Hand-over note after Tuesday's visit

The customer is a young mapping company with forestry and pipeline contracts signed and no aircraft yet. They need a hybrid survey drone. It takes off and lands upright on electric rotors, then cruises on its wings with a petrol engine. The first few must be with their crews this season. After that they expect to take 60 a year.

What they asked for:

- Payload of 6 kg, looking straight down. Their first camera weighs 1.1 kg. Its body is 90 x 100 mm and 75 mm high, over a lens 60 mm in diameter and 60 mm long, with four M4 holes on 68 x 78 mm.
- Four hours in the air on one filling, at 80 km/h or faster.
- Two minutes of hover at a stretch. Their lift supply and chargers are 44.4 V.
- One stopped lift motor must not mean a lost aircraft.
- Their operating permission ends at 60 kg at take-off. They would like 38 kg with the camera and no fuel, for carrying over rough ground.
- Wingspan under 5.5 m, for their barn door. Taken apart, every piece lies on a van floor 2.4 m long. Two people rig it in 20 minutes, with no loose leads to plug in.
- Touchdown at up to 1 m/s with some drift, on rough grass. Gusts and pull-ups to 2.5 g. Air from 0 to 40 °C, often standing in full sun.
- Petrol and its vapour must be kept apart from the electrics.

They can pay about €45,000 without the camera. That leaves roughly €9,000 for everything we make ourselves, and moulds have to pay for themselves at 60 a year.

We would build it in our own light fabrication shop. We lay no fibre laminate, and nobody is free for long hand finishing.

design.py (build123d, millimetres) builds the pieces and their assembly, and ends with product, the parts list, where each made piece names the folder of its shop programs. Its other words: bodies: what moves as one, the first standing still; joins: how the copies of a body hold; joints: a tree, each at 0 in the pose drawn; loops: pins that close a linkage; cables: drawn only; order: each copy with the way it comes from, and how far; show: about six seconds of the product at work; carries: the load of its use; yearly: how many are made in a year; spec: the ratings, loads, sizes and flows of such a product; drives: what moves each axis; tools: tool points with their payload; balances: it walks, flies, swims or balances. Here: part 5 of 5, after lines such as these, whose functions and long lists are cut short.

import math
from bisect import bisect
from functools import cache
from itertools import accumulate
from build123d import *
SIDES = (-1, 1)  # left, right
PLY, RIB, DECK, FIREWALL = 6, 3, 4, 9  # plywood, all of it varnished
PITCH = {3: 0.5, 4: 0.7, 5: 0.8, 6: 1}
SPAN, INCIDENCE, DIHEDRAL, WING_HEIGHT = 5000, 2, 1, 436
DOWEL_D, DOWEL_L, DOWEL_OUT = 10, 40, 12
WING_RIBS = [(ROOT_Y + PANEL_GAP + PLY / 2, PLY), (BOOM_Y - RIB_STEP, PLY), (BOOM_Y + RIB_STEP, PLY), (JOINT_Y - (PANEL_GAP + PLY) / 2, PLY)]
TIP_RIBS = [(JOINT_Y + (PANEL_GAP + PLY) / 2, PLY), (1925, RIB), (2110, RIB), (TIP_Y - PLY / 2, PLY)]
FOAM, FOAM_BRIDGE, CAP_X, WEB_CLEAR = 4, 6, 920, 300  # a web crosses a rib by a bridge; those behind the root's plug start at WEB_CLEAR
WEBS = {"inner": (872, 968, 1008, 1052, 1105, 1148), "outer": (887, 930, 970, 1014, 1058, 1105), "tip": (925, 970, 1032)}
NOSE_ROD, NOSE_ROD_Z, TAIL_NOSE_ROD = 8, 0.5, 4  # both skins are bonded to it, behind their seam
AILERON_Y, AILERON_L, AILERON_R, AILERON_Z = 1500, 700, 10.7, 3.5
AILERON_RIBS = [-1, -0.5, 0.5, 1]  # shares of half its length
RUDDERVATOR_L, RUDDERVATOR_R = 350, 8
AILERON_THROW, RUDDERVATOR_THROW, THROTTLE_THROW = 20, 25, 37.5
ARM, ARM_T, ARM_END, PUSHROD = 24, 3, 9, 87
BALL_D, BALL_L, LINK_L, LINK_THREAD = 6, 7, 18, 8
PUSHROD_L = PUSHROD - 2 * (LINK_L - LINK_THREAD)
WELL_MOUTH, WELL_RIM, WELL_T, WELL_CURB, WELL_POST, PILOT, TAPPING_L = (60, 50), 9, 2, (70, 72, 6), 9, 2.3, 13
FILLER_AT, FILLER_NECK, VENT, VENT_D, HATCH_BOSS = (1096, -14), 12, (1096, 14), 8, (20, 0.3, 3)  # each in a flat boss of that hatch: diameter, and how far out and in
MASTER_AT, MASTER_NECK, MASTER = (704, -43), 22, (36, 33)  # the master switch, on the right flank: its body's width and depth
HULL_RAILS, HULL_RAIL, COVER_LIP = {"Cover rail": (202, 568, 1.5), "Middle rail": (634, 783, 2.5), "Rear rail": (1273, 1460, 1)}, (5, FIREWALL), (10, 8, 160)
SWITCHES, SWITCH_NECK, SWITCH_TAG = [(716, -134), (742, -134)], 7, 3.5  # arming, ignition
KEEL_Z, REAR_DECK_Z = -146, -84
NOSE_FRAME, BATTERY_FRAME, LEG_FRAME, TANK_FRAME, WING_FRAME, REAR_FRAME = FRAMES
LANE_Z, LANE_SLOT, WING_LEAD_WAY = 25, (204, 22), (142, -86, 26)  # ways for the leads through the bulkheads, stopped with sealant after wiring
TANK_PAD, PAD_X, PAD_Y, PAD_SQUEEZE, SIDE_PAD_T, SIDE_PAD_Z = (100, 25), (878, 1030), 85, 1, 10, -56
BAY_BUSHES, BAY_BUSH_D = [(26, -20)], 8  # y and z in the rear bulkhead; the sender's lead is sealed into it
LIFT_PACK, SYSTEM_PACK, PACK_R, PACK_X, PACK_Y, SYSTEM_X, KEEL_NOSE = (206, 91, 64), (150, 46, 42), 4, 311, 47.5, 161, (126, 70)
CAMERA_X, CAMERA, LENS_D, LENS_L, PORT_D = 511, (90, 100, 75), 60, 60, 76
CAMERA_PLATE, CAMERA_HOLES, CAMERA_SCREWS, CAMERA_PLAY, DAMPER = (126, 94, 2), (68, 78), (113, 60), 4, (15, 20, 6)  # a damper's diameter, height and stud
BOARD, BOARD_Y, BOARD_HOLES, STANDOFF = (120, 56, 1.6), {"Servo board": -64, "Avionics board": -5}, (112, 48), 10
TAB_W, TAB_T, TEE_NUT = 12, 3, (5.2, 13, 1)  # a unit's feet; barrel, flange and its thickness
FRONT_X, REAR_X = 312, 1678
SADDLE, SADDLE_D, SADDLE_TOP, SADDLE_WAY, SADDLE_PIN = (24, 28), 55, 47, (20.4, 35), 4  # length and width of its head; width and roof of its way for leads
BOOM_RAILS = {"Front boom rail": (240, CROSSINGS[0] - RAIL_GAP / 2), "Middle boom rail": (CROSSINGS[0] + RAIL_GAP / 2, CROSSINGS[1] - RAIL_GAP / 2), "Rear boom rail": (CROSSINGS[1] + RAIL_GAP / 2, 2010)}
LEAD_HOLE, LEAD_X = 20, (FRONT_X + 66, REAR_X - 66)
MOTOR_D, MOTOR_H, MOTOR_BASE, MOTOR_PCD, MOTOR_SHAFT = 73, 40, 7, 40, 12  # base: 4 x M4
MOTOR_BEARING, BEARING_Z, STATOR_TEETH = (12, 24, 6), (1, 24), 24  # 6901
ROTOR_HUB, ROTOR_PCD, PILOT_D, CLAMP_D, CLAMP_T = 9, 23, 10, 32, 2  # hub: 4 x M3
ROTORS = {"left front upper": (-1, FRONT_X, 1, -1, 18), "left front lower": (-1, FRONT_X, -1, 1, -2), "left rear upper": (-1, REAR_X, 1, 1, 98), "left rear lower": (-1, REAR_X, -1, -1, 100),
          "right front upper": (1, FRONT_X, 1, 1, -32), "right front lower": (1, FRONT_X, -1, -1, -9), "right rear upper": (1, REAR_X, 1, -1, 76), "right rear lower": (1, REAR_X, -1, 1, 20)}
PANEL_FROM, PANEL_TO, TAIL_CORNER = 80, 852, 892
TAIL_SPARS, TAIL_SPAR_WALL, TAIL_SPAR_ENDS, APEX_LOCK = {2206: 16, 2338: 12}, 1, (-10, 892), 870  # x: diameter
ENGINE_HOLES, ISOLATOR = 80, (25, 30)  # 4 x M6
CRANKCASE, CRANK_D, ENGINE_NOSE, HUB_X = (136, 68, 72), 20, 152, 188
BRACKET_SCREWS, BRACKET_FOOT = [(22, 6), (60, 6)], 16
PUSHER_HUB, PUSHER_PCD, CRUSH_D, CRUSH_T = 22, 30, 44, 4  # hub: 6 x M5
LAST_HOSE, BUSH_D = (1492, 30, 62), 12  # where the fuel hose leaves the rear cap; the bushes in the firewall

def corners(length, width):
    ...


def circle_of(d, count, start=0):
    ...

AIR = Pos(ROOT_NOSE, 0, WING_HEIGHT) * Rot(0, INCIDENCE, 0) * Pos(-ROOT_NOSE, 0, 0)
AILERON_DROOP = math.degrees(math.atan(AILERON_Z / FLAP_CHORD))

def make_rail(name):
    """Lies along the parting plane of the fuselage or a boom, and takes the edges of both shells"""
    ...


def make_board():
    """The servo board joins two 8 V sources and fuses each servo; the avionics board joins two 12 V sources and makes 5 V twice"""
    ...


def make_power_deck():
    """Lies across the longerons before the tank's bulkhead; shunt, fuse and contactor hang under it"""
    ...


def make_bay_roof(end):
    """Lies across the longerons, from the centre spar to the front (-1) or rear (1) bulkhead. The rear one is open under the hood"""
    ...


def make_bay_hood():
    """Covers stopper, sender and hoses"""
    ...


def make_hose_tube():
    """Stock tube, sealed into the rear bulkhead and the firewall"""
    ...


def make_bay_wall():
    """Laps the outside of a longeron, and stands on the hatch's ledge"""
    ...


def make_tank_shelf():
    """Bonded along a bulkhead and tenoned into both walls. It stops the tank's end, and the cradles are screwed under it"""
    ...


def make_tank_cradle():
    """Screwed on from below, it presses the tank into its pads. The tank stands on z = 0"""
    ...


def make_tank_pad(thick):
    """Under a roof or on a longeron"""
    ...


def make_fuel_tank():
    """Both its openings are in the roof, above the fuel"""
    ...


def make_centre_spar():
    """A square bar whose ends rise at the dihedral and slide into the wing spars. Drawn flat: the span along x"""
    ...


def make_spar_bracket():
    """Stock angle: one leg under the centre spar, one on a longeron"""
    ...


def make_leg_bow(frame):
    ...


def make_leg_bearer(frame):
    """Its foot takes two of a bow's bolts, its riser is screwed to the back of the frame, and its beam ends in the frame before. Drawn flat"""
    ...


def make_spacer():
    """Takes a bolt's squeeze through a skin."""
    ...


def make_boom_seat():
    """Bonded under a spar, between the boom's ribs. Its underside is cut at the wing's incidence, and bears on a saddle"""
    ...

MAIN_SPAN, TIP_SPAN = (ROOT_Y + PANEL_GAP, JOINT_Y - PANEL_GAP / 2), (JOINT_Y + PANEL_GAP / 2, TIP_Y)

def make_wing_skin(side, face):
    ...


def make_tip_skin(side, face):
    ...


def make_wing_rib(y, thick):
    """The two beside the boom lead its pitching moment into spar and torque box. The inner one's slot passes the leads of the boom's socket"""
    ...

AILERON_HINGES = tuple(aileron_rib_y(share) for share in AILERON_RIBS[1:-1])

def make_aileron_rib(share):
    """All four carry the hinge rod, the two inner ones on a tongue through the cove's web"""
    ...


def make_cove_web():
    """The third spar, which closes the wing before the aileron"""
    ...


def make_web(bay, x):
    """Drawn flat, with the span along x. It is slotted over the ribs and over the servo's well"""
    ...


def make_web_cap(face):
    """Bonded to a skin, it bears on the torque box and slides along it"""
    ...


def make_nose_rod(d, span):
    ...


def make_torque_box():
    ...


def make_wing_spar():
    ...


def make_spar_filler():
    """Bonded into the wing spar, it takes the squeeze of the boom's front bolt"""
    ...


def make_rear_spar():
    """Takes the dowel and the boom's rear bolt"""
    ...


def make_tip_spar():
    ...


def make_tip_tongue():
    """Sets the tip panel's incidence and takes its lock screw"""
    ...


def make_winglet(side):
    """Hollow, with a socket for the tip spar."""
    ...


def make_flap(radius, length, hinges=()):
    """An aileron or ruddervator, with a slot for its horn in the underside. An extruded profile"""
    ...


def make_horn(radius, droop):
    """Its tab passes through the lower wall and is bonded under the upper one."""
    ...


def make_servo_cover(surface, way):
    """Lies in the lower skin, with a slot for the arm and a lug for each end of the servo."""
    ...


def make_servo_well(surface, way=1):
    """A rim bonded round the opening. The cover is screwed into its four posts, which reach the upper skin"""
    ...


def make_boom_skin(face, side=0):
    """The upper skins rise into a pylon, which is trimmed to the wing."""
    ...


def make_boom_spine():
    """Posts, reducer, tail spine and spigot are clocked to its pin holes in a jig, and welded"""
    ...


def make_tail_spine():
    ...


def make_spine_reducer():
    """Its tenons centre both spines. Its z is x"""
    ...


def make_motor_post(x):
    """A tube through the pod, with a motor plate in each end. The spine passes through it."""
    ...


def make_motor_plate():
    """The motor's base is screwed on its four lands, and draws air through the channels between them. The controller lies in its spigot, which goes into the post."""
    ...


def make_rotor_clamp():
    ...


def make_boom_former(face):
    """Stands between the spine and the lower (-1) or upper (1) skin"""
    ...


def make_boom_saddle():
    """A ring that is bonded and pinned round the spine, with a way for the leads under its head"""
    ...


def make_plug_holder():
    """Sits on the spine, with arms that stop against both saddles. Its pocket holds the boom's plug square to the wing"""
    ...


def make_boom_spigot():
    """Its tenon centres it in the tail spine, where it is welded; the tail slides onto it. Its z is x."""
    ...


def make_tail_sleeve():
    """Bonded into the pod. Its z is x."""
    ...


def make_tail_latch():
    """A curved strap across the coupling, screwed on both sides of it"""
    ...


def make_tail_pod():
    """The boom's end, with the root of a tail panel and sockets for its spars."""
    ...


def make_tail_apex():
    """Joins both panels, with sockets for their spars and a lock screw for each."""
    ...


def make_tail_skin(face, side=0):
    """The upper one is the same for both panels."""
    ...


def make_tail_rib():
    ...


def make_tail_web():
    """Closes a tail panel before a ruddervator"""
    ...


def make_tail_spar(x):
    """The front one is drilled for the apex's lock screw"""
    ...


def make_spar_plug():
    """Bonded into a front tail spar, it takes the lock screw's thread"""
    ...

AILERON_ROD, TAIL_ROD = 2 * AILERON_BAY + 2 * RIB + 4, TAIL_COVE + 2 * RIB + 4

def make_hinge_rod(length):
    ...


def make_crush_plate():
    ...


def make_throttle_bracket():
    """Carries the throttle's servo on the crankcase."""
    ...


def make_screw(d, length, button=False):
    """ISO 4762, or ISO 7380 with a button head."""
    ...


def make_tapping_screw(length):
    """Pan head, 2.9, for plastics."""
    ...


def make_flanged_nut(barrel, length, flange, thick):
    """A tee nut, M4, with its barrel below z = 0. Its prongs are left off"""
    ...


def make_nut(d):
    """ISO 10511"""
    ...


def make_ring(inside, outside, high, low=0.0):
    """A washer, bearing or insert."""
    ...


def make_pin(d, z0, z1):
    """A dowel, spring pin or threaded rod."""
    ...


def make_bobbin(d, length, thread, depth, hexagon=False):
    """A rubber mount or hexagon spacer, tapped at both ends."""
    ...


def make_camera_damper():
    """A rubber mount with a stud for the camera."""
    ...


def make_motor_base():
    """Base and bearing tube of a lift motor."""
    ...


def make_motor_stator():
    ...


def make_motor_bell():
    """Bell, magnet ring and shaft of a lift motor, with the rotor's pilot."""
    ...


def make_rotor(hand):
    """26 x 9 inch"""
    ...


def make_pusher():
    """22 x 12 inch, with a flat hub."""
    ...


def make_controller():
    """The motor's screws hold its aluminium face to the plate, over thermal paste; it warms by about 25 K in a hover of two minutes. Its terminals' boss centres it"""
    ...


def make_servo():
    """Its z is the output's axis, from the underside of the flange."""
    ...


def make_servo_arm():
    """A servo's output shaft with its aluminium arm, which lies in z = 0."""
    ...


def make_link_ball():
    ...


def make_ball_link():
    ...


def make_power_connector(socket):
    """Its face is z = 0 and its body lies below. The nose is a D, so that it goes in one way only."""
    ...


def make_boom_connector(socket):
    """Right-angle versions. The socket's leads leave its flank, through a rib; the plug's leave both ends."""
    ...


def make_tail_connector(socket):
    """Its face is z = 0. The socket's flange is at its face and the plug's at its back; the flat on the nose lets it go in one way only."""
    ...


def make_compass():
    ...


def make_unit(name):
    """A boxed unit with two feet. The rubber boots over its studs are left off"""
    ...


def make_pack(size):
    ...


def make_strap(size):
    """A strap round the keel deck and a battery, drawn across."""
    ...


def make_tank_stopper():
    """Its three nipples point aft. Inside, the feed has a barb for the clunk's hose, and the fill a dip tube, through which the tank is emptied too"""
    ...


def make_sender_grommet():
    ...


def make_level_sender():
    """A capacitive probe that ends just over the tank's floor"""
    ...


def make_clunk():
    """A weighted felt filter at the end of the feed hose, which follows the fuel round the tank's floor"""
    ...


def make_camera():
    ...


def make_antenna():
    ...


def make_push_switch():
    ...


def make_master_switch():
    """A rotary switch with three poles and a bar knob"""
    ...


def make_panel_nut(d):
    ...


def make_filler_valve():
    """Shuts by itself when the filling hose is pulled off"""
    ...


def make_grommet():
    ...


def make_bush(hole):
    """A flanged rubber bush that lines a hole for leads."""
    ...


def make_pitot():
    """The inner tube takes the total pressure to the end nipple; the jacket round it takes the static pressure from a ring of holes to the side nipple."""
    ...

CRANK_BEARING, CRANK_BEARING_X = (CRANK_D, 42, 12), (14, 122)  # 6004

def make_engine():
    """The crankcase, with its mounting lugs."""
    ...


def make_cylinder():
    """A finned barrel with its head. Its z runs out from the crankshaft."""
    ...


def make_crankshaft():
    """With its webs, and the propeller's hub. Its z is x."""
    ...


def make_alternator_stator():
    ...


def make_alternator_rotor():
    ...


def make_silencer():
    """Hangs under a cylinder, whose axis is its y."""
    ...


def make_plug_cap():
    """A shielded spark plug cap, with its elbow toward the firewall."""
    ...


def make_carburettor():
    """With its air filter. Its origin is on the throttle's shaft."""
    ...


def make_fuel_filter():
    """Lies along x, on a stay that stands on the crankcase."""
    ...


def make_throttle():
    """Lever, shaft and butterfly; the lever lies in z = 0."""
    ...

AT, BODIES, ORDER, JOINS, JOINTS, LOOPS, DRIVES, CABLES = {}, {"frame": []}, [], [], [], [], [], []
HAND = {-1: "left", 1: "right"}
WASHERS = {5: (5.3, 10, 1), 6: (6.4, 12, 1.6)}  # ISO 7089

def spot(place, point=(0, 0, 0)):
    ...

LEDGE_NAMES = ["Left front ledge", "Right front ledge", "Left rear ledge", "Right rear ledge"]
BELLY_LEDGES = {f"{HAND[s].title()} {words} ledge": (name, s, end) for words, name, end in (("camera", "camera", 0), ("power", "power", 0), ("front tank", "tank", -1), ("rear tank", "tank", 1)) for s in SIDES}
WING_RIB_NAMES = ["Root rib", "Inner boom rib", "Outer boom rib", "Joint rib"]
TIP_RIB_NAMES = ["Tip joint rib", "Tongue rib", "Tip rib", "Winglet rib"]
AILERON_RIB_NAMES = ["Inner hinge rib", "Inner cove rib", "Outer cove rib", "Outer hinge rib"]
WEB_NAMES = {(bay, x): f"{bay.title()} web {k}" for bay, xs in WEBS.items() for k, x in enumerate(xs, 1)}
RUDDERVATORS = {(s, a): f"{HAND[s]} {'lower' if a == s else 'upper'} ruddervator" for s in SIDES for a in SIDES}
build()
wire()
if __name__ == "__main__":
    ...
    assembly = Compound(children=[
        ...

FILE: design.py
        *[place * make_board() for place in AT["Avionics board"]],  # Avionics board
        *[place * make_power_deck() for place in AT["Power deck"]],  # Power deck
        *[place * make_bay_roof(-1) for place in AT["Front bay roof"]],  # Front bay roof
        *[place * make_bay_roof(1) for place in AT["Rear bay roof"]],  # Rear bay roof
        *[place * make_bay_hood() for place in AT["Bay hood"]],  # Bay hood
        *[place * make_hose_tube() for place in AT["Hose tube"]],  # Hose tube
        *[place * make_bay_wall() for place in AT["Bay wall"]],  # Bay wall
        *[place * make_tank_shelf() for place in AT["Tank shelf"]],  # Tank shelf
        *[place * make_tank_cradle() for place in AT["Tank cradle"]],  # Tank cradle
        *[place * make_tank_pad(FOAM) for place in AT["Tank pad"]],  # Tank pad
        *[place * make_tank_pad(SIDE_PAD_T) for place in AT["Tank side pad"]],  # Tank side pad
        *[place * make_fuel_tank() for place in AT["Fuel tank"]],  # Fuel tank
        *[place * make_centre_spar() for place in AT["Centre spar"]],  # Centre spar
        *[place * make_spar_bracket() for place in AT["Spar bracket"]],  # Spar bracket
        *[place * make_leg_bow(LEG_FRAME) for place in AT["Front leg bow"]],  # Front leg bow
        *[place * make_leg_bow(REAR_FRAME) for place in AT["Rear leg bow"]],  # Rear leg bow
        *[place * make_leg_bearer(LEG_FRAME) for place in AT["Front leg bearer"]],  # Front leg bearer
        *[place * make_leg_bearer(REAR_FRAME) for place in AT["Rear leg bearer"]],  # Rear leg bearer
        *[place * make_spacer() for place in AT["Spacer"]],  # Spacer
        *[place * make_boom_seat() for place in AT["Boom seat"]],  # Boom seat
        *[place * make_wing_skin(-1, -1) for place in AT["Left lower wing skin"]],  # Left lower wing skin
        *[place * make_wing_skin(-1, 1) for place in AT["Left upper wing skin"]],  # Left upper wing skin
        *[place * make_wing_skin(1, -1) for place in AT["Right lower wing skin"]],  # Right lower wing skin
        *[place * make_wing_skin(1, 1) for place in AT["Right upper wing skin"]],  # Right upper wing skin
        *[place * make_tip_skin(-1, -1) for place in AT["Left lower tip skin"]],  # Left lower tip skin
        *[place * make_tip_skin(-1, 1) for place in AT["Left upper tip skin"]],  # Left upper tip skin
        *[place * make_tip_skin(1, -1) for place in AT["Right lower tip skin"]],  # Right lower tip skin
        *[place * make_tip_skin(1, 1) for place in AT["Right upper tip skin"]],  # Right upper tip skin
        *[place * make_wing_rib(*WING_RIBS[0]) for place in AT["Root rib"]],  # Root rib
        *[place * make_wing_rib(*WING_RIBS[1]) for place in AT["Inner boom rib"]],  # Inner boom rib
        *[place * make_wing_rib(*WING_RIBS[2]) for place in AT["Outer boom rib"]],  # Outer boom rib
        *[place * make_wing_rib(*WING_RIBS[3]) for place in AT["Joint rib"]],  # Joint rib
        *[place * make_wing_rib(*TIP_RIBS[0]) for place in AT["Tip joint rib"]],  # Tip joint rib
        *[place * make_wing_rib(*TIP_RIBS[1]) for place in AT["Tongue rib"]],  # Tongue rib
        *[place * make_wing_rib(*TIP_RIBS[2]) for place in AT["Tip rib"]],  # Tip rib
        *[place * make_wing_rib(*TIP_RIBS[3]) for place in AT["Winglet rib"]],  # Winglet rib
        *[place * make_aileron_rib(AILERON_RIBS[0]) for place in AT["Inner hinge rib"]],  # Inner hinge rib
        *[place * make_aileron_rib(AILERON_RIBS[1]) for place in AT["Inner cove rib"]],  # Inner cove rib
        *[place * make_aileron_rib(AILERON_RIBS[2]) for place in AT["Outer cove rib"]],  # Outer cove rib
        *[place * make_aileron_rib(AILERON_RIBS[3]) for place in AT["Outer hinge rib"]],  # Outer hinge rib
        *[place * make_spar_filler() for place in AT["Spar filler"]],  # Spar filler
        *[place * make_cove_web() for place in AT["Cove web"]],  # Cove web
        *[place * make_web("inner", WEBS["inner"][0]) for place in AT["Inner web 1"]],  # Inner web 1
        *[place * make_web("inner", WEBS["inner"][1]) for place in AT["Inner web 2"]],  # Inner web 2
        *[place * make_web("inner", WEBS["inner"][2]) for place in AT["Inner web 3"]],  # Inner web 3
        *[place * make_web("inner", WEBS["inner"][3]) for place in AT["Inner web 4"]],  # Inner web 4
        *[place * make_web("inner", WEBS["inner"][4]) for place in AT["Inner web 5"]],  # Inner web 5
        *[place * make_web("inner", WEBS["inner"][5]) for place in AT["Inner web 6"]],  # Inner web 6
        *[place * make_web("outer", WEBS["outer"][0]) for place in AT["Outer web 1"]],  # Outer web 1
        *[place * make_web("outer", WEBS["outer"][1]) for place in AT["Outer web 2"]],  # Outer web 2
        *[place * make_web("outer", WEBS["outer"][2]) for place in AT["Outer web 3"]],  # Outer web 3
        *[place * make_web("outer", WEBS["outer"][3]) for place in AT["Outer web 4"]],  # Outer web 4
        *[place * make_web("outer", WEBS["outer"][4]) for place in AT["Outer web 5"]],  # Outer web 5
        *[place * make_web("outer", WEBS["outer"][5]) for place in AT["Outer web 6"]],  # Outer web 6
        *[place * make_web("tip", WEBS["tip"][0]) for place in AT["Tip web 1"]],  # Tip web 1
        *[place * make_web("tip", WEBS["tip"][1]) for place in AT["Tip web 2"]],  # Tip web 2
        *[place * make_web("tip", WEBS["tip"][2]) for place in AT["Tip web 3"]],  # Tip web 3
        *[place * make_web_cap(-1) for place in AT["Lower web cap"]],  # Lower web cap

        *[place * make_web_cap(1) for place in AT["Upper web cap"]],  # Upper web cap
        *[place * make_nose_rod(NOSE_ROD, MAIN_SPAN) for place in AT["Wing nose rod"]],  # Wing nose rod
        *[place * make_nose_rod(NOSE_ROD, TIP_SPAN) for place in AT["Tip nose rod"]],  # Tip nose rod
        *[place * make_torque_box() for place in AT["Torque box"]],  # Torque box
        *[place * make_wing_spar() for place in AT["Wing spar"]],  # Wing spar
        *[place * make_rear_spar() for place in AT["Rear spar"]],  # Rear spar
        *[place * make_tip_spar() for place in AT["Tip spar"]],  # Tip spar
        *[place * make_tip_tongue() for place in AT["Tip tongue"]],  # Tip tongue
        *[place * make_winglet(-1) for place in AT["Left winglet"]],  # Left winglet
        *[place * make_winglet(1) for place in AT["Right winglet"]],  # Right winglet
        *[place * make_flap(AILERON_R, AILERON_L, AILERON_HINGES) for place in AT["Aileron"]],  # Aileron
        *[place * make_flap(RUDDERVATOR_R, RUDDERVATOR_L) for place in AT["Ruddervator"]],  # Ruddervator
        *[place * make_horn(AILERON_R, AILERON_DROOP) for place in AT["Aileron horn"]],  # Aileron horn
        *[place * make_horn(RUDDERVATOR_R, 0) for place in AT["Ruddervator horn"]],  # Ruddervator horn
        *[place * make_hinge_rod(AILERON_ROD) for place in AT["Aileron rod"]],  # Aileron rod
        *[place * make_hinge_rod(TAIL_ROD) for place in AT["Tail rod"]],  # Tail rod
        *[place * make_servo_cover("wing", -1) for place in AT["Left wing servo cover"]],  # Left wing servo cover
        *[place * make_servo_cover("wing", 1) for place in AT["Right wing servo cover"]],  # Right wing servo cover
        *[place * make_servo_well("wing", -1) for place in AT["Left wing servo well"]],  # Left wing servo well
        *[place * make_servo_well("wing", 1) for place in AT["Right wing servo well"]],  # Right wing servo well
        *[place * make_servo_cover("tail", 1) for place in AT["Left tail servo cover"]],  # Left tail servo cover
        *[place * make_servo_cover("tail", -1) for place in AT["Right tail servo cover"]],  # Right tail servo cover
        *[place * make_servo_well("tail") for place in AT["Tail servo well"]],  # Tail servo well
        *[place * make_boom_skin(-1) for place in AT["Lower boom skin"]],  # Lower boom skin
        *[place * make_boom_skin(1, -1) for place in AT["Left upper boom skin"]],  # Left upper boom skin
        *[place * make_boom_skin(1, 1) for place in AT["Right upper boom skin"]],  # Right upper boom skin
        *[place * make_boom_spine() for place in AT["Boom spine"]],  # Boom spine
        *[place * make_spine_reducer() for place in AT["Spine reducer"]],  # Spine reducer
        *[place * make_tail_spine() for place in AT["Tail spine"]],  # Tail spine
        *[place * make_motor_post(FRONT_X) for place in AT["Front post"]],  # Front post
        *[place * make_motor_post(REAR_X) for place in AT["Rear post"]],  # Rear post
        *[place * make_motor_plate() for place in AT["Motor plate"]],  # Motor plate
        *[place * make_rotor_clamp() for place in AT["Rotor clamp"]],  # Rotor clamp
        *[place * make_boom_former(-1) for place in AT["Boom former"]],  # Boom former
        *[place * make_boom_former(1) for place in AT["Upper boom former"]],  # Upper boom former
        *[place * make_rail("Front boom rail") for place in AT["Front boom rail"]],  # Front boom rail
        *[place * make_rail("Middle boom rail") for place in AT["Middle boom rail"]],  # Middle boom rail
        *[place * make_rail("Rear boom rail") for place in AT["Rear boom rail"]],  # Rear boom rail
        *[place * make_boom_saddle() for place in AT["Boom saddle"]],  # Boom saddle
        *[place * make_plug_holder() for place in AT["Plug holder"]],  # Plug holder
        *[place * make_boom_spigot() for place in AT["Boom spigot"]],  # Boom spigot
        *[place * make_tail_sleeve() for place in AT["Tail sleeve"]],  # Tail sleeve
        *[place * make_tail_latch() for place in AT["Tail latch"]],  # Tail latch
        *[place * make_tail_pod() for place in AT["Tail pod"]],  # Tail pod
        *[place * make_tail_apex() for place in AT["Tail apex"]],  # Tail apex
        *[place * make_tail_skin(-1, -1) for place in AT["Left lower tail skin"]],  # Left lower tail skin
        *[place * make_tail_skin(-1, 1) for place in AT["Right lower tail skin"]],  # Right lower tail skin
        *[place * make_tail_skin(1) for place in AT["Upper tail skin"]],  # Upper tail skin
        *[place * make_tail_rib() for place in AT["Tail rib"]],  # Tail rib
        *[place * make_tail_web() for place in AT["Tail web"]],  # Tail web
        *[place * make_nose_rod(TAIL_NOSE_ROD, (PANEL_FROM, PANEL_TO)) for place in AT["Tail nose rod"]],  # Tail nose rod
        *[place * make_tail_spar(min(TAIL_SPARS)) for place in AT["Front tail spar"]],  # Front tail spar
        *[place * make_tail_spar(max(TAIL_SPARS)) for place in AT["Rear tail spar"]],  # Rear tail spar
        *[place * make_spar_plug() for place in AT["Spar plug"]],  # Spar plug
        *[place * make_crush_plate() for place in AT["Crush plate"]],  # Crush plate
        *[place * make_throttle_bracket() for place in AT["Throttle bracket"]],  # Throttle bracket
        *[place * make_motor_base() for place in AT["Motor base"]],  # Motor base
        *[place * make_motor_stator() for place in AT["Motor stator"]],  # Motor stator
        *[place * make_ring(*MOTOR_BEARING) for place in AT["Motor bearing"]],  # Motor bearing
        *[place * make_motor_bell() for place in AT["Motor bell"]],  # Motor bell
        *[place * make_rotor(-1) for place in AT["Clockwise rotor"]],  # Clockwise rotor
        *[place * make_rotor(1) for place in AT["Anticlockwise rotor"]],  # Anticlockwise rotor
        *[place * make_pusher() for place in AT["Pusher"]],  # Pusher
        *[place * make_controller() for place in AT["Motor controller"]],  # Motor controller
        *[place * make_servo() for place in AT["Servo"]],  # Servo
        *[place * make_servo_arm() for place in AT["Servo arm"]],  # Servo arm
        *[place * make_ball_link() for place in AT["Ball link"]],  # Ball link
        *[place * make_link_ball() for place in AT["Link ball"]],  # Link ball
        *[place * make_pin(3, -PUSHROD_L, 0) for place in AT["Pushrod"]],  # Pushrod
        *[place * make_engine() for place in AT["Engine"]],  # Engine
        *[place * make_cylinder() for place in AT["Cylinder"]],  # Cylinder
        *[place * make_crankshaft() for place in AT["Crankshaft"]],  # Crankshaft
        *[place * make_ring(*CRANK_BEARING) for place in AT["Crank bearing"]],  # Crank bearing
        *[place * make_alternator_stator() for place in AT["Alternator stator"]],  # Alternator stator
        *[place * make_alternator_rotor() for place in AT["Alternator rotor"]],  # Alternator rotor
        *[place * make_silencer() for place in AT["Silencer"]],  # Silencer
        *[place * make_plug_cap() for place in AT["Plug cap"]],  # Plug cap
        *[place * make_carburettor() for place in AT["Carburettor"]],  # Carburettor
        *[place * make_fuel_filter() for place in AT["Fuel filter"]],  # Fuel filter
        *[place * make_throttle() for place in AT["Throttle"]],  # Throttle
        *[place * make_bobbin(*ISOLATOR, 6, 11) for place in AT["Engine isolator"]],  # Engine isolator
        *[place * make_camera_damper() for place in AT["Camera damper"]],  # Camera damper
        *[place * make_bobbin(5.5, STANDOFF, 3, 5, True) for place in AT["Standoff"]],  # Standoff
        *[place * make_power_connector(False) for place in AT["Power plug"]],  # Power plug
        *[place * make_power_connector(True) for place in AT["Power socket"]],  # Power socket
        *[place * make_boom_connector(False) for place in AT["Boom plug"]],  # Boom plug
        *[place * make_boom_connector(True) for place in AT["Boom socket"]],  # Boom socket
        *[place * make_tail_connector(False) for place in AT["Tail plug"]],  # Tail plug
        *[place * make_tail_connector(True) for place in AT["Tail socket"]],  # Tail socket
        *[place * make_unit("Autopilot") for place in AT["Autopilot"]],  # Autopilot
        *[place * make_unit("Radio") for place in AT["Radio"]],  # Radio
        *[place * make_compass() for place in AT["Compass"]],  # Compass
        *[place * make_unit("Shunt") for place in AT["Shunt"]],  # Shunt
        *[place * make_unit("Fuse") for place in AT["Fuse"]],  # Fuse
        *[place * make_unit("Contactor") for place in AT["Contactor"]],  # Contactor
        *[place * make_unit("Rangefinder") for place in AT["Rangefinder"]],  # Rangefinder
        *[place * make_unit("Power unit") for place in AT["Power unit"]],  # Power unit
        *[place * make_unit("Charger") for place in AT["Charger"]],  # Charger
        *[place * make_unit("Ignition") for place in AT["Ignition"]],  # Ignition
        *[place * make_unit("Backup regulator") for place in AT["Backup regulator"]],  # Backup regulator
        *[place * make_unit("Starter relay") for place in AT["Starter relay"]],  # Starter relay
        *[place * make_unit("CAN isolator") for place in AT["CAN isolator"]],  # CAN isolator
        *[place * make_master_switch() for place in AT["Master switch"]],  # Master switch
        *[place * make_panel_nut(MASTER_NECK) for place in AT["Master switch nut"]],  # Master switch nut
        *[place * make_filler_valve() for place in AT["Filler valve"]],  # Filler valve
        *[place * make_panel_nut(FILLER_NECK) for place in AT["Filler nut"]],  # Filler nut
        *[place * make_pack(LIFT_PACK) for place in AT["Lift battery"]],  # Lift battery
        *[place * make_pack(SYSTEM_PACK) for place in AT["System battery"]],  # System battery
        *[place * make_strap(LIFT_PACK) for place in AT["Lift battery strap"]],  # Lift battery strap
        *[place * make_strap(SYSTEM_PACK) for place in AT["System battery strap"]],  # System battery strap
        *[place * make_tank_stopper() for place in AT["Tank stopper"]],  # Tank stopper
        *[place * make_sender_grommet() for place in AT["Sender grommet"]],  # Sender grommet
        *[place * make_level_sender() for place in AT["Level sender"]],  # Level sender
        *[place * make_clunk() for place in AT["Clunk"]],  # Clunk
        *[place * make_camera() for place in AT["Camera"]],  # Camera
        *[place * make_antenna() for place in AT["Front antenna"]],  # Front antenna
        *[place * make_antenna() for place in AT["Rear antenna"]],  # Rear antenna
        *[place * make_push_switch() for place in AT["Push switch"]],  # Push switch
        *[place * make_panel_nut(SWITCH_NECK) for place in AT["Switch nut"]],  # Switch nut
        *[place * make_grommet() for place in AT["Grommet"]],  # Grommet
        *[place * make_bush(BUSH_D) for place in AT["Cable bush"]],  # Cable bush
        *[place * make_bush(VENT_D) for place in AT["Vent bush"]],  # Vent bush
        *[place * make_bush(BAY_BUSH_D) for place in AT["Bay bush"]],  # Bay bush
        *[place * make_bush(LEAD_HOLE) for place in AT["Motor lead bush"]],  # Motor lead bush
        *[place * make_bush(WING_LEAD_WAY[2]) for place in AT["Wing lead bush"]],  # Wing lead bush
        *[place * make_pitot() for place in AT["Pitot tube"]],  # Pitot tube
        *[place * make_pin(DOWEL_D, 0, DOWEL_L) for place in AT["Wing dowel"]],  # Wing dowel
        *[place * make_ring(3, 4, 0, -6) for place in AT["Insert M3"]],  # Insert M3
        *[place * make_flanged_nut(TEE_NUT[0], DECK, *TEE_NUT[1:]) for place in AT["Tee nut"]],  # Tee nut
        *[place * make_pin(SADDLE_PIN, -SADDLE_D / 2, SADDLE_D / 2) for place in AT["Saddle pin"]],  # Saddle pin
        *[place * make_tapping_screw(TAPPING_L) for place in AT["Tapping screw"]],  # Tapping screw
        *[place * make_screw(3, 8, True) for place in AT["Button screw M3x8"]],  # Button screw M3x8
        *[place * make_screw(4, 8, True) for place in AT["Button screw M4x8"]],  # Button screw M4x8
        *[place * make_screw(4, 10, True) for place in AT["Button screw M4x10"]],  # Button screw M4x10
        *[place * make_screw(5, 20, True) for place in AT["Button screw M5x20"]],  # Button screw M5x20
        *[place * make_screw(3, 6) for place in AT["Screw M3x6"]],  # Screw M3x6
        *[place * make_screw(3, 8) for place in AT["Screw M3x8"]],  # Screw M3x8
        *[place * make_screw(3, 10) for place in AT["Screw M3x10"]],  # Screw M3x10
        *[place * make_screw(3, 16) for place in AT["Screw M3x16"]],  # Screw M3x16
        *[place * make_screw(4, 6) for place in AT["Screw M4x6"]],  # Screw M4x6
        *[place * make_screw(4, 8) for place in AT["Screw M4x8"]],  # Screw M4x8
        *[place * make_screw(4, 10) for place in AT["Screw M4x10"]],  # Screw M4x10
        *[place * make_screw(4, 25) for place in AT["Screw M4x25"]],  # Screw M4x25
        *[place * make_screw(5, 16) for place in AT["Screw M5x16"]],  # Screw M5x16
        *[place * make_screw(5, 20) for place in AT["Screw M5x20"]],  # Screw M5x20
        *[place * make_screw(5, 35) for place in AT["Screw M5x35"]],  # Screw M5x35
        *[place * make_screw(6, 16) for place in AT["Screw M6x16"]],  # Screw M6x16
        *[place * make_screw(6, 20) for place in AT["Screw M6x20"]],  # Screw M6x20
        *[place * make_screw(6, 40) for place in AT["Screw M6x40"]],  # Screw M6x40
        *[place * make_screw(6, 65) for place in AT["Screw M6x65"]],  # Screw M6x65
        *[place * make_nut(3) for place in AT["Nut M3"]],  # Nut M3
        *[place * make_nut(5) for place in AT["Nut M5"]],  # Nut M5
        *[place * make_nut(6) for place in AT["Nut M6"]],  # Nut M6
        *[place * make_ring(*WASHERS[5]) for place in AT["Washer M5"]],  # Washer M5
        *[place * make_ring(*WASHERS[6]) for place in AT["Washer M6"]],  # Washer M6
    ])

PAINT = "#b8c2ca paint"  # two-pack polyurethane, which keeps fuel and sunlight off the PC
MADE = [  # material, finish, pieces
    ("PC", PAINT, ["Belly shell", "Back shell", "Nose cover", "Aileron", "Ruddervator", *(name for name in AT if name.endswith(" skin"))]),
    ("PA12", PAINT, ["Rear hatch", "Camera hatch", "Power hatch", "Tank hatch", "Rear cap", "Left winglet", "Right winglet", "Tail pod", "Tail apex"]),
    ("PA12", "black paint", [name for name in AT if name.endswith(" servo cover")]),
    ("PA12", "white plastic", [*LEDGE_NAMES, *BELLY_LEDGES, "Nose block", "Bay hood", *(name for name in AT if name.endswith((" lip", " lug", " well", " holder")))]),
    ("plywood", "plywood", ["Firewall", "Longeron", "Keel deck", "Rear deck", "Avionics tray", "Fairing rib", "Cove web", "Boom former", "Upper boom former", "Tail rib", *WING_RIB_NAMES, *TIP_RIB_NAMES, *AILERON_RIB_NAMES,
                            "Power deck", "Front bay roof", "Rear bay roof", "Bay wall", "Tank shelf", "Tail web", *HULL_RAILS, *BOOM_RAILS, *(name for name in AT if name.endswith(" frame"))]),
    ("spruce", "spruce", ["Wing nose rod", "Tip nose rod", "Tail nose rod"]),
    ("foam", "white plastic", [*WEB_NAMES.values(), "Lower web cap", "Upper web cap", "Tank pad", "Tank side pad"]),
    ("aluminium 6061-T6", "aluminium", ["Tray post", "Camera plate", "Spar bracket", "Spacer", "Boom seat", "Spar filler", "Wing spar", "Rear spar", "Tip spar", "Tip tongue", "Boom spine",
                                        "Spine reducer", "Tail spine", "Torque box", "Boom saddle", "Front tail spar", "Rear tail spar", "Spar plug", "Crush plate", "Hose tube"]),
    ("aluminium 6061-T6", "black paint", ["Front post", "Rear post"]),
    ("aluminium 6061-T6", "black anodised aluminium", ["Motor plate", "Rotor clamp", "Aileron horn", "Ruddervator horn"]),
    ("aluminium 6061-T6", PAINT, ["Boom spigot", "Tail sleeve"]),
    ("aluminium 5052-H32", "black anodised aluminium", ["Tail latch", "Throttle bracket"]),
    ("aluminium 5052-H32", "aluminium", ["Tank cradle"]),
    ("aluminium 7075-T6", "aluminium", ["Centre spar"]),
    ("aluminium 7075-T6", PAINT, ["Front leg bow", "Rear leg bow", "Front leg bearer", "Rear leg bearer"]),
    ("stainless steel 304", "stainless steel", ["Aileron rod", "Tail rod"]),
    ("HDPE", "white plastic", ["Fuel tank"]),
    ("FR4", "green plastic", list(BOARD_Y)),
]


def tapped(d, points, z0, z1):
    return [{"male": False, "d": d, "pitch": PITCH[d], "from": [x, y, z0], "to": [x, y, z1]} for x, y in points]


def bought(name, material, finish, grams, threads=None):
    return {"bought": name, "material": material, "finish": finish, "grams": grams, **({"threads": threads} if threads else {})}


MOTOR_UNIT = "brushless outrunner motor 73 x 40, 160 rpm/V, 12S, 1.5 kW, and 2.8 kW for a minute"
SERVO_UNIT = "sealed digital servo 40 x 20, 8 V, 3.5 N m, steel gears 300:1, with arm"
ENGINE_UNIT = "petrol motor, two-stroke flat twin 70 cc, 5 kW, with fuel filter, carburettor, silencers and 500 W starter-alternator"
LINK_UNIT = "ball link M3"
UNIT_RATINGS = {"Autopilot": ("autopilot 5 V 3 W, two supply inputs, with three inertial units, airspeed sensor and barometers on pitot and static ports, and a satellite receiver for two antennas", 110),
                "Radio": ("data radio 5 V 5 W, with its antenna", 70), "Rangefinder": ("laser rangefinder 5 V 1 W", 35),
                "Shunt": ("battery monitor 60 V 600 A, shunt with voltage sense and CAN output", 80), "Fuse": ("fuse 500 A 58 V in its covered holder, with three taps fused 15, 10 and 2 A", 140),
                "Contactor": ("sealed contactor 500 A 60 V, with pre-charge resistor, coil 48 V 2 W with suppressor", 430),
                "Power unit": ("power management unit 500 W, fused outputs 24 V, 12 V and 8 V 20 A (35 A for seconds), with starter drive", 310),
                "Charger": ("charger 24 to 50.4 V 250 W, with output fuse and CAN control", 170), "Ignition": ("twin ignition module 8 V 6 W", 150),
                "Backup regulator": ("regulator 60 V in, outputs 7.8 V 20 A (35 A for seconds) and 11.8 V 2 A", 110),
                "Starter relay": ("relay, three poles of 40 A, open at rest, coil 8 V 1 W with suppressor", 70),
                "CAN isolator": ("CAN isolator 5 V 1 W, two channels, each with an isolated supply and ground of its own, 1 kV", 20)}
ORIGIN, AL, STEEL = [(0, 0)], "aluminium 6061-T6", "steel C45"
BOUGHT = {
    "Motor base": bought(MOTOR_UNIT, AL, "black paint", 75, tapped(4, circle_of(MOTOR_PCD, 4, 45), 0, MOTOR_BASE)),
    "Motor stator": bought(MOTOR_UNIT, "electrical steel M270-35A", "copper", 220),
    "Motor bearing": bought(MOTOR_UNIT, "bearing steel 100Cr6", "steel", 11),
    "Motor bell": bought(MOTOR_UNIT, AL, "black paint", 165, tapped(3, circle_of(ROTOR_PCD, 4, 45), MOTOR_H, MOTOR_H - 8)),
    "Clockwise rotor": bought("carbon propeller 26 x 9 inch, clockwise", "carbon fibre", "#34363b plastic", 75),
    "Anticlockwise rotor": bought("carbon propeller 26 x 9 inch, anticlockwise", "carbon fibre", "#34363b plastic", 75),
    "Pusher": bought("beech pusher propeller 22 x 12 inch, drilled for 6 x M5", "beech", "#5f4022 paint", 140),
    "Motor controller": bought("round brushless motor controller 52 x 12, 12S 80 A", AL, "black paint", 75),
    "Servo": bought(SERVO_UNIT, AL, "black paint", 70),
    "Servo arm": bought(SERVO_UNIT, AL, "aluminium", 6, tapped(3, [(ARM, 0)], ARM_T / 2, -ARM_T / 2)),
    "Ball link": bought(LINK_UNIT, "PA6-GF30", "black plastic", 0.8, [{"male": False, "d": 3, "pitch": PITCH[3], "from": [LINK_L, 0, 0], "to": [LINK_L - LINK_THREAD - 2, 0, 0]}]),
    "Link ball": bought(LINK_UNIT, STEEL, "steel", 0.6),
    "Pushrod": {"bought": f"ROD M3x{PUSHROD_L}"},
    "Engine": bought(ENGINE_UNIT, "aluminium A356", "#3a3b3d paint", 550, tapped(4, BRACKET_SCREWS, CRANKCASE[2] / 2, CRANKCASE[2] / 2 - 7)),
    "Cylinder": bought(ENGINE_UNIT, "aluminium A356", "#3a3b3d paint", 300),
    "Crankshaft": bought(ENGINE_UNIT, "alloy steel 42CrMo4", "steel", 480, tapped(5, circle_of(PUSHER_PCD, 6, 30), HUB_X, HUB_X - 12)),
    "Crank bearing": bought(ENGINE_UNIT, "bearing steel 100Cr6", "steel", 69),
    "Alternator stator": bought(ENGINE_UNIT, "electrical steel M270-35A", "copper", 230),
    "Alternator rotor": bought(ENGINE_UNIT, STEEL, "black paint", 190),
    "Silencer": bought(ENGINE_UNIT, AL, "#3a3b3d paint", 110),
    "Plug cap": bought(ENGINE_UNIT, "stainless steel 304", "steel", 40),
    "Carburettor": bought(ENGINE_UNIT, "aluminium A380", "black paint", 130),
    "Fuel filter": bought(ENGINE_UNIT, AL, "#3c4458 paint", 15),
    "Throttle": bought(ENGINE_UNIT, "brass C360", "brass", 15, tapped(3, [(ARM, 0)], ARM_T / 2, -ARM_T / 2)),
    "Engine isolator": bought("rubber mount 25 x 30, M6 inside at both ends", "rubber NBR", "black rubber", 30, [*tapped(6, ORIGIN, 0, 11), *tapped(6, ORIGIN, ISOLATOR[1], ISOLATOR[1] - 11)]),
    "Camera damper": bought("rubber mount 15 x 20, M4 inside and M4 stud", "rubber NR", "black rubber", 8,
                            [*tapped(4, ORIGIN, 0, DAMPER[2]), {"male": True, "d": 4, "pitch": PITCH[4], "from": [0, 0, DAMPER[1]], "to": [0, 0, DAMPER[1] + DAMPER[2]]}]),
    "Standoff": bought("hexagon spacer M3 x 10", "brass C360", "brass", 1.6, tapped(3, ORIGIN, 0, STANDOFF)),
    "Power plug": bought("blind-mate plug, 4 contacts of 150 A and 20 of 5 A", "PBT-GF30", "black plastic", 45),
    "Power socket": bought("blind-mate socket, 4 floating contacts of 150 A and 20 of 5 A", "PBT-GF30", "black plastic", 45),
    "Boom plug": bought("right-angle blind-mate plug, 4 contacts of 150 A and 20 of 5 A", "PBT-GF30", "black plastic", 45),
    "Boom socket": bought("right-angle blind-mate socket, 4 floating contacts of 150 A and 20 of 5 A", "PBT-GF30", "black plastic", 45),
    "Tail plug": bought("round keyed blind-mate plug, 10 contacts of 7 A", "PBT-GF30", "black plastic", 14),
    "Tail socket": bought("round keyed blind-mate socket, 10 contacts of 7 A", "PBT-GF30", "black plastic", 12),
    **{name: bought(text, AL, "#2d3036 paint", grams) for name, (text, grams) in UNIT_RATINGS.items()},
    "Compass": bought("compass module 5 V 0.2 W, with CAN output", "ABS", "black plastic", 6),
    "Lift battery": bought("lithium polymer battery 6S 22.2 V 22 Ah 25C, with protection, balancer, thermistor, CAN output and keyed sockets", "PVC", "#27467a plastic", 2500),
    "System battery": bought("lithium polymer battery 6S 22.2 V 5 Ah, with protection, thermistor and keyed socket", "PVC", "#27467a plastic", 680),
    "Lift battery strap": bought("hook-and-loop strap 25 x 400", "fabric", "black fabric", 9),
    "System battery strap": bought("hook-and-loop strap 25 x 250", "fabric", "black fabric", 6),
    "Tank stopper": bought("tank stopper 25 with vent, feed and fill nipples, inner feed barb and dip tube", "rubber FKM", "black rubber", 28),
    "Sender grommet": bought("tank grommet 14 for a probe of 8", "rubber FKM", "black rubber", 2),
    "Level sender": bought("capacitive fuel level sender 135 long, 5 V 0.05 W, potted and intrinsically safe", AL, "aluminium", 25),
    "Clunk": bought("fuel clunk 16 x 24 with felt filter", "brass C360", "brass", 30),
    "Filler valve": bought("self-closing fuel filler valve M12 x 1", AL, "aluminium", 8, [{"male": True, "d": FILLER_NECK, "pitch": 1, "from": [0, 0, -1], "to": [0, 0, -10]}]),
    "Filler nut": bought("panel nut M12 x 1", AL, "aluminium", 0.5, [{"male": False, "d": FILLER_NECK, "pitch": 1, "from": [0, 0, 0], "to": [0, 0, 2]}]),
    "Camera": bought("mapping camera 61 megapixels with 35 mm lens, 12 V 15 W", AL, "black paint", 1100, tapped(4, corners(*CAMERA_HOLES), 0, 8)),
    "Front antenna": bought("satellite antenna 40, self-adhesive", "ASA", "black plastic", 20),
    "Rear antenna": bought("satellite antenna 40, self-adhesive, white", "ASA", "white plastic", 20),
    "Push switch": bought("latching push switch 7 mm, 60 V 1 A", "brass C360", "black plastic", 4, [{"male": True, "d": SWITCH_NECK, "pitch": 0.75, "from": [0, 0, 4], "to": [0, 0, -1]}]),
    "Switch nut": bought("panel nut M7 x 0.75", "brass C360", "black paint", 0.8, [{"male": False, "d": SWITCH_NECK, "pitch": 0.75, "from": [0, 0, 0], "to": [0, 0, 2]}]),
    "Master switch": bought("rotary master switch 22 mm, sealed, three poles of 32 A 60 V DC", "PA6-GF30", "black plastic", 80, [{"male": True, "d": MASTER_NECK, "pitch": 1, "from": [0, 0, 4], "to": [0, 0, -1]}]),
    "Master switch nut": bought("panel nut M22 x 1", AL, "black paint", 1, [{"male": False, "d": MASTER_NECK, "pitch": 1, "from": [0, 0, 0], "to": [0, 0, 2]}]),
    "Grommet": bought("cable grommet 14 for a 6 mm lead", "rubber EPDM", "black rubber", 3),
    "Cable bush": bought("flanged cable bush 12", "rubber EPDM", "black rubber", 0.3),
    "Vent bush": bought("flanged hose bush 8", "rubber NBR", "black rubber", 0.2),
    "Bay bush": bought("flanged sealing grommet 8", "rubber NBR", "black rubber", 0.2),
    "Motor lead bush": bought("flanged cable bush 20", "rubber EPDM", "black rubber", 0.6),
    "Wing lead bush": bought("flanged cable bush 26", "rubber NBR", "black rubber", 0.8),
    "Pitot tube": bought("pitot-static tube 6 x 140", "stainless steel 304", "steel", 15),
    "Wing dowel": {"bought": f"ISO2338 {DOWEL_D}x{DOWEL_L}"},
    "Tee nut": bought("tee nut M4 x 4", "mild steel S235", "zinc steel", 1.5, tapped(4, ORIGIN, -DECK, TEE_NUT[2])),
    "Saddle pin": bought(f"spring pin ISO 8752 {SADDLE_PIN} x {SADDLE_D}", "stainless steel 420", "steel", 3.5),
    "Tapping screw": {"bought": f"TAPPING 2.9x{TAPPING_L}"},
    "Insert M3": {"bought": "INSERT M3x6"},
    **{name: {"bought": name.replace(word, standard)} for name in AT for word, standard in (("Screw", "ISO4762"), ("Button screw", "ISO7380"), ("Nut", "ISO10511"), ("Washer", "ISO7089")) if name.startswith(word + " M")},
}
HEAT = {"Cylinder": 180, "Silencer": 250, "Plug cap": 110, "Engine": 85, "Crankshaft": 85, "Crank bearing": 85, "Alternator stator": 80, "Alternator rotor": 70, "Carburettor": 50, "Throttle": 50}  # deg C in cruise
LIFT = [name + " rotor" for name in ROTORS]


def surfaces(roll, pitch, yaw):
    """Shares of the full throws."""
    return {**{f"{HAND[s]} aileron": s * roll * AILERON_THROW for s in SIDES}, **{name: (pitch + s * yaw) * RUDDERVATOR_THROW for (s, a), name in RUDDERVATORS.items()}}


product = {
    "name": "Hybrid VTOL fixed-wing survey drone",
    "yearly": 60,
    "pieces": {**{name: {"folder": name.lower().replace(" ", "_"), "material": material, "finish": finish} for material, finish, names in MADE for name in names}, **BOUGHT},
    "bodies": BODIES,
    "joins": JOINS,
    "joints": JOINTS,
    "loops": LOOPS,
    "drives": DRIVES,
    "tools": [{"on": "Camera plate-1", "at": spot(AIR, (CAMERA_X, 0, KEEL_Z)), "payload_kg": 6}],
    "carries": [{"on": ["Camera plate-1"], "newtons": 60}, {"on": ["Fuel tank-1"], "newtons": 60}],
    "balances": True,
    # Lift rail, 44.4 V, 270 A in hover and 505 A at full power: two packs in series, a 500 A fuse and contactor in plus and the shunt in minus, on 35 mm2; then 16 mm2
    #   through 300 A a pole of plugs to each boom, and 3.3 mm2 to each 80 A controller. A controller feeds the motor over it through three single cores of 3.3 mm2, and
    #   takes its signal from the autopilot through avionics board, wing and boom plugs.
    # Taps before the contactor, each fused: the charger's output, the backup regulator's input, and through the arming switch the contactor's coil. Nothing feeds the
    #   controllers' side, so that switch cuts all eight lift motors. Shunt and charger talk to the autopilot by CAN, and so do both packs, through the CAN isolator,
    #   which parts each pack's ground from the other's and from the autopilot's.
    # The master switch, on the right flank, opens the system battery's plus, the backup regulator's tap and the coil's tap: with the engine stopped, all is dead behind it.
    # System rail, 22.2 V, 20 A: alternator, power unit and system battery. It feeds the charger, and the camera at 12 V.
    # Servo rail, 8 V, 20 A and 35 A for seconds (seven stalled servos take 31): from the power unit and from the backup regulator, joined by diodes on the servo board.
    #   Each servo, which stalls at 4.4 A, has a fuse of 5 A and its own pair of cores and of 5 A contacts: 6 of a wing plug's 20, beside 12 for signals.
    # Logic rail, 12 V, 2 A: from the same two sources, joined on the avionics board, apart from the servos. Two converters, each behind its fuse, give 5 V to the
    #   autopilot's two inputs and to fused outputs for radio, rangefinder and compass. Antennas and the pitot and static hoses go to the autopilot, and so do the data leads of
    #   radio, rangefinder, camera, power unit and, through the right wing, compass. Without the power unit, the lift packs still feed coil, servos and autopilot for a landing.
    # Ignition, 8 V, 1 A: from the power unit through the ignition switch to the module and to the coil of the starter relay, which lies in the alternator's three phases. With
    #   that switch off the pusher can neither fire nor be cranked; the autopilot can cut that output too. The crank's pickup goes to the ignition module.
    # Fuel: filler valve in the tank's hatch to the dip tube, which fills and empties the tank; clunk and stopper, then one hose, in a tube of its own across the rear bay, to the engine's filter, and on to the carburettor's own pump; a vent from the
    #   tank's roof to under the belly. The level sender reports through the power unit. Every joint inside the fuselage lies in the tank's bay, which vents and drains through its hatch.
    # Cooling air comes into the rear bay through the right flank and leaves through the firewall, where the pusher draws it.
    "cables": CABLES,
    "order": ORDER,
    "show": [
        {"move": surfaces(1, 1, 0), "seconds": 0.6},
        {"move": surfaces(-1, -1, 0), "seconds": 0.8},
        {"move": {**surfaces(0, 0, 0), **{name: 1080 for name in LIFT}, "throttle": -THROTTLE_THROW, "pusher": 360}, "seconds": 1.6, "steady": True},
        {"move": {**surfaces(0.5, 0, 1), **{name: 2160 for name in LIFT}, "throttle": THROTTLE_THROW, "pusher": 1440}, "seconds": 1.6, "steady": True},
        {"move": {**surfaces(0, 0, 0), **{name: 2520 for name in LIFT}, "throttle": 0, "pusher": 2880}, "seconds": 1.6, "steady": True},
    ],
    # As built it takes off at 54 kg with full tank and payload: the rotors lift 1.45 times that, and at 2.5 g the spars stand at about half their yield.
    "spec": {"grams": 38100, "size": [None, SPAN, None], "volts": 44.4, "hot": {f"{name}-{k + 1}": degrees for name, degrees in HEAT.items() for k in range(len(AT[name]))}},
}
